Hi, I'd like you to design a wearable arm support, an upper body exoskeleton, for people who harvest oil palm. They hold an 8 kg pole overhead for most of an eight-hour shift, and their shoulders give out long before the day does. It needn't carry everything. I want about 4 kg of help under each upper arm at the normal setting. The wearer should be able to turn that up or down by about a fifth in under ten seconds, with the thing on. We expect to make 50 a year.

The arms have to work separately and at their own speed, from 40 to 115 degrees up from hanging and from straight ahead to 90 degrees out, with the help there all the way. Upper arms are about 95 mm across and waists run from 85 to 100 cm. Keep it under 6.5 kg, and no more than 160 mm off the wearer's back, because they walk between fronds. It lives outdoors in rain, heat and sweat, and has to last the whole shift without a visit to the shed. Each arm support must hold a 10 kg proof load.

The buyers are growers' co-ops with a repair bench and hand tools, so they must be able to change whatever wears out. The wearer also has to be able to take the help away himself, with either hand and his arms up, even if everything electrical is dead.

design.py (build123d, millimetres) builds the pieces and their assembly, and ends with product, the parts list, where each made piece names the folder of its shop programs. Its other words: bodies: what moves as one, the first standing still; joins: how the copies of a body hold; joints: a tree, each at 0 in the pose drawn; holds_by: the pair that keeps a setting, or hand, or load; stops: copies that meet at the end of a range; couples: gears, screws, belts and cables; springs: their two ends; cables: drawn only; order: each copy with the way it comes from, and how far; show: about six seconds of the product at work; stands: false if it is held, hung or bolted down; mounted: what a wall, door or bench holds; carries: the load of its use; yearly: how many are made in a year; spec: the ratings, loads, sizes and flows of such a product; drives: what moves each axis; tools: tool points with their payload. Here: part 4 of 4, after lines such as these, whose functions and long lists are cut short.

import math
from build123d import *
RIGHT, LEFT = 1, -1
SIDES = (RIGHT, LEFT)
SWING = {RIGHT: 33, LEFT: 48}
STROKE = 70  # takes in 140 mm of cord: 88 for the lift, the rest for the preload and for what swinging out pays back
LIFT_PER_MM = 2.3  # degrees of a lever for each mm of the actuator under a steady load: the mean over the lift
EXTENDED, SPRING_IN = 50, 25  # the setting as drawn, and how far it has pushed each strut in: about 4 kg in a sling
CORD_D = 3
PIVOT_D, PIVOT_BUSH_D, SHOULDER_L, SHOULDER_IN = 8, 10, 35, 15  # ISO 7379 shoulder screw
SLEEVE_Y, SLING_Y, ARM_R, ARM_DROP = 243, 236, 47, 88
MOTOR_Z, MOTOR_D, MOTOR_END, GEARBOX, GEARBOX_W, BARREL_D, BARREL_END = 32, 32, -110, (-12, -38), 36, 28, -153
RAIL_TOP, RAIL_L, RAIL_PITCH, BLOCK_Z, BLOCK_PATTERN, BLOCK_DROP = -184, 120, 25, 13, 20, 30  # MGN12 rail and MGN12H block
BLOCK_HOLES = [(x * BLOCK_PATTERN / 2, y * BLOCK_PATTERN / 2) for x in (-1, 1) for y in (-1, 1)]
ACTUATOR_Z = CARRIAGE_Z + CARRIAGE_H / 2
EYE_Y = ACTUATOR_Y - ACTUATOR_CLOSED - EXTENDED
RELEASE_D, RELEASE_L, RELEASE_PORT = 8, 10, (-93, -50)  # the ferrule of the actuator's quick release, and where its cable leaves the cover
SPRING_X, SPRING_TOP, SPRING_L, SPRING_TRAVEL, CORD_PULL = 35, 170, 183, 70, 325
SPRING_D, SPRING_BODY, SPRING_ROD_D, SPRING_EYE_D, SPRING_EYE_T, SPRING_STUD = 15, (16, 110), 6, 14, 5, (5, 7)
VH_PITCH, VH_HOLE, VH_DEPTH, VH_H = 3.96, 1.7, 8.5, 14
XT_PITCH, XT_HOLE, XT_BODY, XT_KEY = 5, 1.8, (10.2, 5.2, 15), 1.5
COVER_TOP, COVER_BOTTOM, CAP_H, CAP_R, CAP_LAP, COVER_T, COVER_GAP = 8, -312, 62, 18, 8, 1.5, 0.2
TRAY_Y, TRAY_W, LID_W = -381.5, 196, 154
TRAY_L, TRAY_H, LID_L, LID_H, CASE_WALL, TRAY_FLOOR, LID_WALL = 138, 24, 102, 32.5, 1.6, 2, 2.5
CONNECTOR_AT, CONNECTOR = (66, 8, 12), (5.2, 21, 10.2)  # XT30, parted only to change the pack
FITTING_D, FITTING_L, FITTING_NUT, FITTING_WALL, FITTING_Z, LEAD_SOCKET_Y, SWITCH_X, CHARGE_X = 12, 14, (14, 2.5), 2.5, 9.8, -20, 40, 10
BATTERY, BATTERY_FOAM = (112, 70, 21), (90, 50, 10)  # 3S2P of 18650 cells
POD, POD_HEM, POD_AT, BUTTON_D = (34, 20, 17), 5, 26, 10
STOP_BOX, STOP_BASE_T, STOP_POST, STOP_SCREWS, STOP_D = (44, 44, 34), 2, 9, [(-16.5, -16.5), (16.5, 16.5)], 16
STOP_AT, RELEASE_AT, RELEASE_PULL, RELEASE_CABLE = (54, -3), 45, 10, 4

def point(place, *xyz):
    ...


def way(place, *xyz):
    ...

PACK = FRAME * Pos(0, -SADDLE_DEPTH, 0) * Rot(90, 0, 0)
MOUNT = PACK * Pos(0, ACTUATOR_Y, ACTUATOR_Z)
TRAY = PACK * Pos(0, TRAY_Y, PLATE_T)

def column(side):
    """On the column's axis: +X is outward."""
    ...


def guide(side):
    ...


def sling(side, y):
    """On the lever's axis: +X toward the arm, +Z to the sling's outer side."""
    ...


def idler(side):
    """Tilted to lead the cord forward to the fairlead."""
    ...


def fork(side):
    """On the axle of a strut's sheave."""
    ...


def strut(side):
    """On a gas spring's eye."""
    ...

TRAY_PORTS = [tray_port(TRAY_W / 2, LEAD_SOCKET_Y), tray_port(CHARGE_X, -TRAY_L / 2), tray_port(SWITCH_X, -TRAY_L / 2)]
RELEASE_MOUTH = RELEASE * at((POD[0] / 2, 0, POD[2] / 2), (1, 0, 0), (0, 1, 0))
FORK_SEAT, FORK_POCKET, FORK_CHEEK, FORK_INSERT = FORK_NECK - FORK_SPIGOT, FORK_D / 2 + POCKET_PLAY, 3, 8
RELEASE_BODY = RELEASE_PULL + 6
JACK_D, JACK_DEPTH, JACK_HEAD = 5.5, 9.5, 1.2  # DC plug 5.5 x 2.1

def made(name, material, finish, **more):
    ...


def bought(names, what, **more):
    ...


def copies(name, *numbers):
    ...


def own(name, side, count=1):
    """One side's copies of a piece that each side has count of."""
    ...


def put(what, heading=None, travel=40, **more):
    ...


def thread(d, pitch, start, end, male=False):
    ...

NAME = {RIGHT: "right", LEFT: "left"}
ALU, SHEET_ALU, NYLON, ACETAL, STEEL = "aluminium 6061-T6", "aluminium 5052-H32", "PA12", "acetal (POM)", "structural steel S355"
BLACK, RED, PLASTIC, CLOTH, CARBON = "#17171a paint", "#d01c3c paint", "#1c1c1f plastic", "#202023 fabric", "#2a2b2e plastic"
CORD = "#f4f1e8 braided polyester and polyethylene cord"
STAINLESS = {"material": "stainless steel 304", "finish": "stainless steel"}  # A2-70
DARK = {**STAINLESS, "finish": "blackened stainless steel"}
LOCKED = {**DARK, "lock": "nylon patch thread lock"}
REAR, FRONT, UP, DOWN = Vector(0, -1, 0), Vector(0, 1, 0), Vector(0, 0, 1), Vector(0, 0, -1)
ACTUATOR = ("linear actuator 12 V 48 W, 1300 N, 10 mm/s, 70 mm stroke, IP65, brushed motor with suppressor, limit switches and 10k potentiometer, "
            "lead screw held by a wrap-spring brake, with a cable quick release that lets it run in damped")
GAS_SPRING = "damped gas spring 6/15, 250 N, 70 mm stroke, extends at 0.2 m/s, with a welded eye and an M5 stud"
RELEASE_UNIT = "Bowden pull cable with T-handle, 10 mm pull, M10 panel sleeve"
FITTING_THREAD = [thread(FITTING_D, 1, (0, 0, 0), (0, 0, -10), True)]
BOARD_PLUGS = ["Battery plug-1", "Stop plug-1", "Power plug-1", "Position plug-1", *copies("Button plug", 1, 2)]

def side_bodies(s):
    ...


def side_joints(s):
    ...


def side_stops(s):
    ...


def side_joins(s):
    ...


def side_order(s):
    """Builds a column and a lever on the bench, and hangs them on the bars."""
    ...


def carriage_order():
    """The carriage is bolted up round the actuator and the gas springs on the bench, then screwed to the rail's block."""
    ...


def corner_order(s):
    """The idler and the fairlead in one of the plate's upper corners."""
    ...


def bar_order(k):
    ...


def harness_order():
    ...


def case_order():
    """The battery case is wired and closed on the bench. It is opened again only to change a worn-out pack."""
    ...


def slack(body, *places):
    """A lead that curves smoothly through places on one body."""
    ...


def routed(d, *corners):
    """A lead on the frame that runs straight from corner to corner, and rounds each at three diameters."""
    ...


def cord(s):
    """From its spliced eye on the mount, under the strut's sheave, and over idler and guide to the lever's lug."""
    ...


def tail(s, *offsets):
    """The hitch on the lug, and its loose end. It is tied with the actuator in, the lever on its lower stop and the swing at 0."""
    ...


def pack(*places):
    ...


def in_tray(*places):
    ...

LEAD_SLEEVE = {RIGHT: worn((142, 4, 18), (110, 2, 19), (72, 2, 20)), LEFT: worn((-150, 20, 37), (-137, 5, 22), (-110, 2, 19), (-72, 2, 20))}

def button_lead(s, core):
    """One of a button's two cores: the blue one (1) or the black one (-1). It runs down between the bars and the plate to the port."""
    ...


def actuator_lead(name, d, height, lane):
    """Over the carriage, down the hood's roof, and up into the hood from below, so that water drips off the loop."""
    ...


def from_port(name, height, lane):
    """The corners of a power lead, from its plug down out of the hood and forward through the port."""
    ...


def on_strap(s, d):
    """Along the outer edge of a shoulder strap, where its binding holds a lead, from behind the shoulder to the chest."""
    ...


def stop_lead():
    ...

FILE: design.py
def release_cable():
    ferrule = [point(MOUNT, -GEARBOX_W / 2 - RELEASE_L - x, sum(GEARBOX) / 2, MOTOR_Z) for x in (-1, 20)]
    port = pack(*((*RELEASE_PORT, z) for z in (12, 4, -3)))
    entry = [point(RELEASE_MOUTH, 0, 0, z) for z in (-POD[0] - 5, 0.5 - RELEASE_BODY)]
    return slack("frame", *ferrule, *pack((-76, -39, 52), (-90, -48, 30)), *port, *pack((-94, -46, -17), (-98, -32, -28), (-102, -12, -32)), *on_strap(LEFT, RELEASE_CABLE), *entry)


def battery_lead():
    """Down the right side of the pack, and round a drip loop into its plug."""
    plug_end = [point(TRAY * TRAY_PORTS[0], 0, 0, JACK_HEAD + z) for z in (93, 29.5)]
    return routed(4.5, *from_port("battery", XT_BODY[2], -2.3), *pack((126, -256, -20), (132, -310, -20), (133, -442, -18), (192, -442, 4)), *plug_end)


def case_leads():
    """Twin leads in the battery case: connector to charge socket, on to the switch, and from there to the lead's socket."""
    (x, y, z), back, lane, side = CONNECTOR_AT, FITTING_L - 0.5 - TRAY_L / 2, -42, 62
    start, middle = y + 1 - CONNECTOR[1] / 2, z + CONNECTOR[2] / 2
    return [
        in_tray((x, start, middle), (x, start - 7, middle), (side, lane + 18, 15), (side, lane, 15), (SWITCH_X - 4, lane, 15), (CHARGE_X, lane, 12), (CHARGE_X, back, 12)),
        in_tray((CHARGE_X, back, 7), (CHARGE_X, lane, 7), (SWITCH_X, lane, 7), (SWITCH_X, back, 7)),
        in_tray((SWITCH_X, back, 11), (SWITCH_X, lane, 11), (side, lane, 11), (side, LEAD_SOCKET_Y, 11), (TRAY_W / 2 - FITTING_L + 0.5, LEAD_SOCKET_Y, 11)),
    ]


def pack_core(k):
    """One of the two wires of the battery's own plug."""
    x, y, z = CONNECTOR_AT
    side, end, height = BATTERY[0] / 2, y + CONNECTOR[1] / 2, z + CONNECTOR[2] / 2 + 2.5 * k
    return slack("frame", *in_tray((side - 1, 30, 12.5 + 1.3 * k), (x - 4, 29, 14.5 + 2 * k), (x, end + 4, height), (x, end - 1, height)))


product = {
    "name": "Arm support exoskeleton for oil palm harvesting",
    "yearly": 50,
    "pieces": {
        **made("Back plate", SHEET_ALU, BLACK), **made("Saddle", NYLON, PLASTIC), **made("Spacer", ACETAL, PLASTIC),
        **made("Frame sleeve", ALU, "aluminium"), **made("Belt sleeve", ALU, "aluminium"), **made("Window guard", "ABS", PLASTIC), **made("Column sleeve", ALU, "black anodised aluminium"),
        **made("Bar", ALU, BLACK), **made("Bar knuckle", ALU, BLACK), **made("Hinge sleeve", "stainless steel 303", "stainless steel"),
        **made("Right hinge bracket", STEEL, BLACK), **made("Left hinge bracket", STEEL, BLACK),
        **made("Column", ALU, BLACK), **made("Head plug", ALU, BLACK), **made("Foot plug", NYLON, PLASTIC),
        **made("Right stub", ALU, RED), **made("Left stub", ALU, RED),
        **made("Right guide strip", SHEET_ALU, BLACK), **made("Left guide strip", SHEET_ALU, BLACK), **made("Guide spar", ALU, "aluminium"),
        **made("Right guide", NYLON, PLASTIC), **made("Left guide", NYLON, PLASTIC), **made("Sheave", ACETAL, PLASTIC, folder="idler"),
        **made("Lever root", ALU, RED), **made("Lever tube", ALU, RED), **made("Lever tip", ALU, RED), **made("Cord lug", STEEL, "zinc steel"),
        **made("Sling sleeve", "fabric", "#343437 fabric"), **made("Sling strap", "fabric", CLOTH), **made("Sling flap", "fabric", CLOTH),
        **made("Actuator mount", ALU, "aluminium"), **made("Thimble", ACETAL, "white plastic"), **made("Sheave fork", NYLON, PLASTIC),
        **made("Front carriage plate", ALU, "aluminium"), **made("Rear carriage plate", ALU, "aluminium"), **made("Eye spacer", ALU, "aluminium"),
        **made("Spring seat", NYLON, PLASTIC), **made("Coil spring", "spring steel", "zinc steel"), **made("Fork sheave", ACETAL, PLASTIC),
        **made("Idler", ACETAL, PLASTIC), **made("Right idler housing", NYLON, PLASTIC), **made("Left idler housing", NYLON, PLASTIC), **made("Fairlead", NYLON, PLASTIC),
        **made("Control board", "FR4", "green"), **made("Board hood", NYLON, PLASTIC),
        **made("Cover panel", "ABS", CARBON), **made("Top cap", NYLON, CARBON), **made("Bottom cap", NYLON, CARBON),
        **made("Battery tray", NYLON, PLASTIC), **made("Battery lid", "ASA", "#f4502a plastic"), **made("Battery pad", "foam", "dark grey foam"), **made("Lid gasket", "foam", "dark grey foam"),
        **made("Frame sheet", "PP", PLASTIC), **made("Pad foam", "foam", "dark grey foam"), **made("Pad cover", "fabric", CLOTH), **made("Yoke", "fabric", CLOTH),
        **made("Hip foam", "foam", "dark grey foam"), **made("Hip cover", "fabric", CLOTH),
        **made("Right shoulder strap", "fabric", CLOTH), **made("Left shoulder strap", "fabric", CLOTH), **made("Buckle loop", "fabric", CLOTH),
        **made("Right side strap", "fabric", CLOTH), **made("Left side strap", "fabric", CLOTH), **made("Belt half", "fabric", CLOTH),
        **made("Top strap", "fabric", CLOTH), **made("Left top strap", "fabric", CLOTH), **made("Strap tail", "fabric", CLOTH),
        **made("Button pod", NYLON, PLASTIC), **made("Release pod", NYLON, PLASTIC), **made("Stop base", NYLON, PLASTIC), **made("Stop box", NYLON, "#e8c020 plastic"),

        **bought("Actuator case", ACTUATOR, finish="aluminium", grams=670), **bought("Actuator rod", ACTUATOR, finish="stainless steel", grams=110),
        **bought("Gas spring tube", GAS_SPRING, finish="black paint", material="steel", grams=43),
        **bought("Gas spring rod", GAS_SPRING, finish="black nitrided steel", material="steel", grams=24, threads=[thread(SPRING_STUD[0], 0.8, (0, 0, 0), (0, -SPRING_STUD[1], 0), True)]),
        **bought("Release sleeve", RELEASE_UNIT, finish="nickel", material="brass", grams=6, threads=[thread(BUTTON_D, 0.75, (0, 0, 0), (0, 0, -8), True)]),
        **bought("Release handle", RELEASE_UNIT, finish="red plastic", grams=4),
        **bought("Rail", "MGN12H stainless profile rail 120 mm with block", finish="stainless steel", material="stainless steel 420", grams=78),
        **bought("Rail block", "MGN12H stainless profile rail 120 mm with block", finish="stainless steel", material="stainless steel 420", grams=54, threads=[thread(3, 0.5, (x, y, BLOCK_Z), (x, y, BLOCK_Z - 4)) for x, y in BLOCK_HOLES]),
        **bought("Battery", "lithium-ion battery pack 3S2P 11.1 V 5.2 Ah with protection board and thermistor", finish="#2458b8 plastic", grams=300),
        **bought("Emergency stop button", "emergency stop switch 16 mm, latching, normally closed, 24 V 5 A", finish="red plastic", grams=18, threads=[thread(STOP_D, 1, (0, 0, 0), (0, 0, -12), True)]),
        **bought("Stop button nut", "panel nut M16x1", finish="black plastic", material="PA6", grams=1, threads=[thread(STOP_D, 1, (0, 0, 0), (0, 0, 3))]),
        **bought("Push button", "sealed push button 10 mm, normally open, 24 V 0.1 A", finish="black plastic", grams=3, threads=[thread(BUTTON_D, 0.75, (0, 0, 0), (0, 0, -8), True)]),
        **bought("Button nut", "panel nut M10x0.75", finish="nickel", material="brass", grams=1, threads=[thread(BUTTON_D, 0.75, (0, 0, 0), (0, 0, 2))]),
        **bought("Battery connector", "XT30 connector, keyed plug and socket, 15 A", finish="yellow plastic", grams=2),
        **bought("Power switch", "sealed latching push switch 12 mm, on and off, 24 V 6 A, with a 12 V LED ring", finish="stainless steel", grams=7, threads=FITTING_THREAD),
        **bought("Charge socket, Lead socket", "sealed DC panel socket 5.5 x 2.1, M12, 24 V 5 A", finish="black plastic", grams=4, threads=FITTING_THREAD),
        **bought("Lead plug", "sealed locking DC plug 5.5 x 2.1, 24 V 5 A", finish="black plastic", grams=5),
        **bought("Socket cap", "rubber cap for a DC socket 5.5", finish="black rubber", material="rubber EPDM", grams=0.3),
        **bought("Panel nut", "panel nut M12x1", finish="nickel", material="brass", grams=1.2, threads=[thread(FITTING_D, 1, (0, 0, 0), (0, 0, FITTING_NUT[1]))]),
        **bought("Cable tie", "cable tie 2.5 mm", finish="black plastic", material="PA6", grams=0.2), **bought("Port tie, Column tie", "cable tie 2.5 mm, long", finish="black plastic", material="PA6", grams=0.3),
        **bought("Battery plug", "XT30 connector, 2 poles, 15 A, upright header and keyed plug", finish="yellow plastic", grams=2),
        **bought("Stop plug", "JST VH connector, 3 poles, 10 A, header and keyed plug", finish="white plastic", grams=3),
        **bought("Power plug", "JST VH connector, 2 poles, 10 A, header and keyed plug", finish="white plastic", grams=2),
        **bought("Position plug", "JST XH connector, 3 poles, header and keyed plug", finish="white plastic", grams=1),
        **bought("Button plug", "JST XH connector, 2 poles, header and keyed plug", finish="white plastic", grams=1),
        **bought("Cable clip", "self-adhesive cable clip", finish="black plastic", material="PA6", grams=1),
        **bought("Grommet", "rubber grommet 4.6 x 9", finish="black rubber", material="rubber EPDM", grams=0.5), **bought("Port grommet", "slit rubber grommet 11 x 16", finish="black rubber", material="rubber EPDM", grams=1),
        **bought("Fairlead ring, Guide ring", "polished ceramic flared eyelet 4.2 x 8, flange 12.5", finish="#303032 ceramic", material="ceramic", grams=1),
        **bought("Seam tape", "self-adhesive waterproof cloth tape", finish="#232326 fabric", material="fabric", grams=0.5),
        **bought("Loop tape", "sew-on loop tape 75 mm", finish="#161618 fabric", material="fabric", grams=3), **bought("Hook tape", "sew-on hook tape 75 mm", finish="#161618 fabric", material="fabric", grams=2),
        **bought("Hinge bush", "flanged polymer plain bearing 6 x 8 x 8", finish="dark grey plastic", material=ACETAL, grams=0.4),
        **bought("Pivot bush", "flanged bronze-backed PTFE plain bearing 8 x 10 x 9.5, flange 15", finish="bronze", material="phosphor bronze", grams=2.7),
        **bought("Bearing inner ring, Bearing outer ring", "BEARING 625"),
        **bought("Pivot screw", "shoulder screw ISO 7379 8 x 35, M6, stainless A4-80, thread lock", material="stainless steel 316", finish="stainless steel", grams=21, threads=[thread(6, 1, (0, 0, -SHOULDER_L), (0, 0, -SHOULDER_L - 11), True)]),
        **bought("Ladder lock", "ladder lock clip for 25 mm webbing", finish=PLASTIC, material=ACETAL, grams=5),
        **bought("Adjuster", "three-bar slide clip for 20 mm webbing", finish="#38383c plastic", material=ACETAL, grams=2),
        **bought("Buckle socket, Buckle prongs", "side-release buckle clip for 50 mm webbing, with a lock bar at each end", finish=PLASTIC, material=ACETAL, grams=14),
        **bought("Eyelet", "eyelet 4 mm", material="brass", finish="blackened brass", grams=0.3),
        **bought("Frame clinch nut", "CLINCH M5"), **bought("Cover clinch nut", "CLINCH M4"), **bought("Standoff", "STANDOFF M3x8"),
        **bought("Tray insert, Lid insert, Housing insert, Fairlead insert", "INSERT M4x6"), **bought("Fork insert", "INSERT M5x7.5"),
        **bought("Rail screw", "ISO4762 M3x12", **STAINLESS),
        # Class 12.9 with zinc flake, tightened to 1.8 N m on a degreased block: their grip keeps the carriage square when one cord pulls alone
        **bought("Block screw", "ISO4762 M3x5", grade="12.9", material="alloy steel 42CrMo4", finish="zinc flake steel", lock=LOCKED["lock"]),
        **bought("Mount screw", "ISO7380 M4x16", **STAINLESS), **bought("Carriage bolt", "ISO7380 M6x40", **STAINLESS),
        **bought("Cover screw, Tray screw, Housing screw, Fairlead screw", "ISO7380 M4x10", **LOCKED), **bought("Strip screw", "ISO7380 M4x16", **LOCKED),
        **bought("Lid screw", "ISO7380 M4x25", **DARK), **bought("Guide bolt", "ISO4762 M4x30", **LOCKED), **bought("Guide washer", "ISO7089 M4", **DARK), **bought("Guide nut", "ISO4032 M4", **DARK),
        **bought("Lug screw", "ISO7380 M5x12", **LOCKED), **bought("Frame bolt", "ISO7380 M5x45", **LOCKED), **bought("Stub screw", "ISO7380 M6x35", **LOCKED),
        **bought("Board screw", "ISO7045 M3x6", **STAINLESS), **bought("Hood screw", "ISO7045 M3x10", **STAINLESS), **bought("Column bolt", "ISO7045 M4x40", **DARK), **bought("Hinge bolt", "ISO4762 M4x45", **DARK),
        **bought("Stop box screw", "TAPPING 2.9x9.5", **STAINLESS), **bought("Frame washer", "heavy washer DIN 7349 5.3 x 15 x 2", grams=2.4, **DARK),
        **bought("Eye washer", "heavy washer DIN 7349 6.4 x 17 x 3", grams=4.6, **STAINLESS),
        **bought("Rail nut", "ISO10511 M3", **STAINLESS), **bought("Mount nut, Column nut, Hinge nut", "ISO10511 M4", **DARK), **bought("Carriage nut", "ISO7040 M6", **STAINLESS),
        **bought("Knuckle pin, Root pin, Tip pin", "ISO2338 3x24", **DARK), **bought("Idler axle", "ISO2338 5x30", **STAINLESS),
        **bought("Guide axle", "dowel pin 5 x 24, knurled at one end", grams=3.7, **STAINLESS),
        **bought("Swing stop pin", "hardened dowel pin ISO 8734 4 x 30", material="stainless steel 420", finish=DARK["finish"], grams=3),
        **bought("Mount pin", "grooved clevis pin 6 x 50", finish="stainless steel", material="stainless steel 420", grams=12), **bought("Mount clip", "DIN6799 5", **STAINLESS),
        **bought("Fork pin", "grooved clevis pin 5 x 31", finish="stainless steel", material="stainless steel 420", grams=5), **bought("Fork clip", "DIN6799 4", **STAINLESS),
    },
    "bodies": {
        "frame": ["Back plate-1"],
        "slide": ["Actuator rod-1", "Rail block-1", "Front carriage plate-1", "Rear carriage plate-1", *copies("Block screw", 1, 2, 3, 4), *copies("Carriage bolt", 1, 2, 3), *copies("Carriage nut", 1, 2, 3),
                  *copies("Eye washer", 1, 2), *copies("Eye spacer", 1, 2, 3, 4), *copies("Gas spring tube", 1, 2), *copies("Spring seat", 1, 2)],
        "release": ["Release handle-1"],
        **side_bodies(RIGHT), **side_bodies(LEFT),
    },
    "joins": [
        *([piece, "Back plate-1", "press"] for piece in [*copies("Frame clinch nut", *range(1, 7)), *copies("Cover clinch nut", *range(1, 9)), *copies("Standoff", 1, 2, 3, 4), "Port grommet-1", "Grommet-1"]),
        *([clip, "Board hood-1", "glue"] for clip in copies("Cable clip", 1, 2)), *([tape, "Cover panel-1", "glue"] for tape in copies("Seam tape", 1, 2)),
        *([part, "Control board-1", "solder"] for part in BOARD_PLUGS),
        # The knurled inserts are pressed in hot and melt their own seats
        *([piece, "Battery tray-1", "press"] for piece in copies("Tray insert", 1, 2, 3, 4)),
        *([piece, "Battery lid-1", "press"] for piece in copies("Lid insert", 1, 2, 3, 4)),
        ["Lead plug-1", "Lead socket-1", "press"], ["Socket cap-1", "Charge socket-1", "press"],  # each is pushed in, and pulls out by hand
        ["Battery connector-1", "Battery tray-1", "glue"],  # only the socket is bonded; the pack's plug pulls out of it
        ["Window guard-1", "Back plate-1", "glue"], ["Battery pad-1", "Battery lid-1", "glue"], ["Lid gasket-1", "Battery tray-1", "glue"],
        *(["Hip cover-1", half, "sew"] for half in copies("Belt half", 1, 2)), ["Grommet-2", "Stop box-1", "press"],
        ["Stop base-1", "Right shoulder strap-1", "sew"], ["Release pod-1", "Left shoulder strap-1", "sew"],
        ["Yoke-1", "Frame sheet-1", "sew"], ["Top strap-1", "Yoke-1", "sew"], ["Left top strap-1", "Yoke-1", "sew"],
        ["Strap tail-1", "Top strap-1", "sew"],
        ["Adjuster-1", "Top strap-1", "clamp"], ["Adjuster-2", "Top strap-1", "clamp"],
        ["Buckle socket-1", "Belt half-1", "clamp"], ["Buckle prongs-1", "Belt half-2", "clamp"],
        *side_joins(RIGHT), *side_joins(LEFT),
    ],
    "joints": [
        {"name": "motor slide", "type": "slide", "on": "frame", "moves": "slide", "at": point(PACK, 0, EYE_Y, ACTUATOR_Z), "axis": [0, 0, -1], "range": [-EXTENDED, STROKE - EXTENDED]},
        {"name": "release", "type": "slide", "on": "frame", "moves": "release", "at": RELEASE_MOUTH.position, "axis": way(RELEASE_MOUTH, 0, 0, 1), "range": [0, RELEASE_PULL], "holds_by": "hand"},
        *side_joints(RIGHT), *side_joints(LEFT),
    ],
    "stops": [*side_stops(RIGHT), *side_stops(LEFT), *({"joint": "release", "at": end, "between": ["Release handle-1", "Release sleeve-1"]} for end in (0, RELEASE_PULL))],
    "springs": [{"copy": own("Coil spring", s)[0], "from": ["slide", point(strut(s), 0, -SPRING_BODY[0], 0)], "to": [f"{NAME[s]} fork", point(fork(s), 0, FORK_SEAT, 0)]} for s in SIDES],
    # The lift takes 44 mm of the stroke. The rest makes up for the swing, or goes into the struts and raises the support.
    "couples": [{"follows": f"{NAME[s]} lift", "drive": "motor slide", "ratio": LIFT_PER_MM, "cable": True} for s in SIDES],
    "drives": [{"joint": "motor slide", "by": ["Actuator case-1", "Actuator rod-1"], "rated": 1300, "peak": 1500, "speed": 10}],
    # What each sling bears of arm and pole at the middle setting
    "tools": [{"on": own("Sling strap", s)[0], "at": point(sling(s, SLING_Y), ARM_DROP + ARM_R, 0, 0), "payload_kg": 4} for s in SIDES],

    # Rails: VBAT, 11.1 V and 4.1 A from the pack through the power switch, the 5 A fuse and the stop button; +5V, 50 mA from the board's 78M05.
    # Power switch: in the pack's plus, with its LED ring across the load side. The charge socket lies on the pack's side of it, for a 12.6 V 2 A charger.
    # Actuator motor, 4 A: MOSFET bridge with a shunt that the ATtiny reads, by the motor lead. Its limit switches are inside it.
    # Actuator potentiometer: +5V and an analogue input of the ATtiny, by the position lead.
    # Raise button (right shoulder) and lower button (left shoulder): pulled-up inputs, each by a blue and a black core in a blue sleeve.
    # They set the support before the pole is taken up; at work the motor stands still, and the struts follow the arms.
    # Stop button: in series with the supply ahead of the bridge, by the black lead to the right shoulder strap.
    # It takes the outer poles of its plug and leaves the middle one dead, so a two-pole plug pushed on there closes no circuit.
    # Release handle: opens the actuator's brake by its Bowden cable, with or without power. The carriage runs home, and both cords go slack.
    # The ATtiny is to run the motor while a button is held and cut it at 4 A, to sound the charge at switch-on,
    # and at 10 V to sound the buzzer and take the preload off; its firmware is left out
    "cables": [
        *({"d": CORD_D, "finish": CORD, "through": cord(s)} for s in SIDES),
        {"d": CORD_D, "finish": CORD, "through": tail(RIGHT, (8, -4, -1), (13.4, -5, -14), (15.6, -2, -52), (16.4, 1, -100), (16, 3, -150))},
        {"d": CORD_D, "finish": CORD, "through": tail(LEFT, (-7, -6, -1), (-12.3, -7.7, -14), (-15.3, -5, -64))},
        *({"d": 2.4, "finish": finish, "through": button_lead(s, core)} for s in SIDES for core, finish in ((1, "#2a6fc0 rubber"), (-1, "black rubber"))),  # potted where they leave the pods
        *({"d": 9, "finish": "#2a6fc0 rubber", "through": slack("frame", *LEAD_SLEEVE[s])} for s in SIDES),  # a hollow sleeve round the two cores
        {"d": 4, "finish": "black rubber", "through": actuator_lead("motor", 4, VH_H, -2)},
        {"d": 3, "finish": "grey rubber", "through": actuator_lead("position", 3, 10, 2)},
        {"d": 4.5, "finish": "black rubber", "through": stop_lead()},
        {"d": RELEASE_CABLE, "finish": "black rubber", "through": release_cable()},
        {"d": 4.5, "finish": "black rubber", "through": battery_lead()},
        *({"d": 3.5, "finish": "red rubber", "through": routed(3.5, *corners)} for corners in case_leads()),
        *({"d": 2.2, "finish": finish, "through": pack_core(k)} for k, finish in ((1, "red rubber"), (-1, "black rubber"))),
    ],
    "order": [
        put("Back plate-1"), put(copies("Frame clinch nut", *range(1, 7)), REAR), put(copies("Standoff", 1, 2, 3, 4), FRONT),
        *(put(own("Cover clinch nut", s, 4), (-s, 0, 0), 10) for s in SIDES), put("Window guard-1", FRONT), put("Grommet-1", FRONT),
        put(["Rail-1", "Rail block-1"], REAR), put(copies("Rail screw", 1, 2, 5), REAR), put(copies("Rail screw", 3, 4), REAR, aside={"Rail block-1": [0, 0, 45]}), put(copies("Rail nut", *range(1, 6)), FRONT),
        put("Actuator mount-1", REAR), put(copies("Mount screw", 1, 2, 3, 4), REAR), put(copies("Mount nut", 1, 2, 3, 4), FRONT),
        {"group": "board", "steps": [put("Control board-1"), put(BOARD_PLUGS, REAR)]},
        put("@board", REAR), put(copies("Board screw", 1, 2), REAR),  # ahead of the carriage, whose right coil overhangs its edge
        *carriage_order(), *corner_order(RIGHT), *corner_order(LEFT),
        *case_order(),
        put("Top cap-1", REAR, 100), *(put(own("Cover screw", s, 4)[0], (s, 0, 0)) for s in SIDES),  # over the cords, which lie on the idlers by now
        bar_order(1), bar_order(2), *harness_order(),
        put(copies("Saddle", 1, 2, 3, 4) + copies("Spacer", 1, 2), FRONT), put("@bar 1", FRONT), put("@bar 2", FRONT), put(copies("Saddle", 5, 6, 7, 8), FRONT),
        put("@harness", FRONT, 150), put(copies("Frame sleeve", 1, 2, 3, 4) + copies("Belt sleeve", 1, 2), FRONT, 60), put(copies("Frame washer", *range(1, 7)), FRONT), put(copies("Frame bolt", *range(1, 7)), FRONT, 60),
        # The leads go through the port plug first, and the slit grommet round them; then the hood covers the board.
        {"group": "hood", "steps": [put("Board hood-1"), put(copies("Cable clip", 1, 2), REAR)]},
        put("Port grommet-1", FRONT, 10), put("Port tie-1", REAR), put("@hood", REAR, 60), put(copies("Hood screw", 1, 2), REAR),
        # The panel slides up under the top cap, and the bottom cap closes the cover.
        put("Cover panel-1", path=[list(DOWN * (CAP_LAP + 2)), list(REAR * 100)]), put("Bottom cap-1", REAR, 100),
        *(put(own("Cover screw", s, 4)[1:], (s, 0, 0)) for s in SIDES), put(copies("Seam tape", 1, 2), REAR),
        {"group": "top strap", "steps": [put(copies("Adjuster", 1, 2)), put("Top strap-1", in_place="threaded"), put("Strap tail-1", REAR)]},
        put("@top strap", REAR), put("Left top strap-1", REAR),
        *side_order(RIGHT), *side_order(LEFT),
        put("Lead plug-1", (1, 0, 0)),
    ],
    "show": [
        {"move": {"motor slide": -15, "right swing": 10 - SWING[RIGHT], "left swing": 10 - SWING[LEFT], "right spring": 6, "left spring": 10}, "seconds": 1.5, "steady": True},
        {"move": {"motor slide": 20}, "seconds": 3.5, "steady": True},
        {"move": {"motor slide": 0, "right swing": 0, "left swing": 0, "right spring": 0, "left spring": 0}, "seconds": 2, "steady": True},
    ],
    "carries": [{"on": ["Sling strap-1", "Sling flap-1"], "newtons": 100}],  # the proof load, with the lever on its lower stop
    "stands": False,
    "mounted": ["Frame sheet-1"],  # the wearer holds it, by shoulder straps and belt
    "spec": {
        "grams": 5000,
        "volts": 11.1, "run_hours": 8, "use": "worn, outdoor",
        # What the cords put on their guides and anchor when the struts are pushed right in
        "loads": [
            {"on": "Guide ring-1", "newtons": CORD_PULL, "way": way(guide(RIGHT), -1, 0, -0.6)},
            {"on": "Guide axle-1", "newtons": 1.6 * CORD_PULL, "way": way(column(RIGHT), 0, -0.3, -1)},  # both legs, with the lever on its lower stop
            {"on": "Fairlead ring-1", "newtons": CORD_PULL, "way": way(PACK, -0.4, 0.3, 0.8)},
            {"on": "Idler axle-1", "newtons": CORD_PULL, "way": way(idler(RIGHT), 0.9, -0.4, 0)},
            {"on": "Mount pin-1", "newtons": 2 * CORD_PULL, "way": UP},
        ],
    },
}
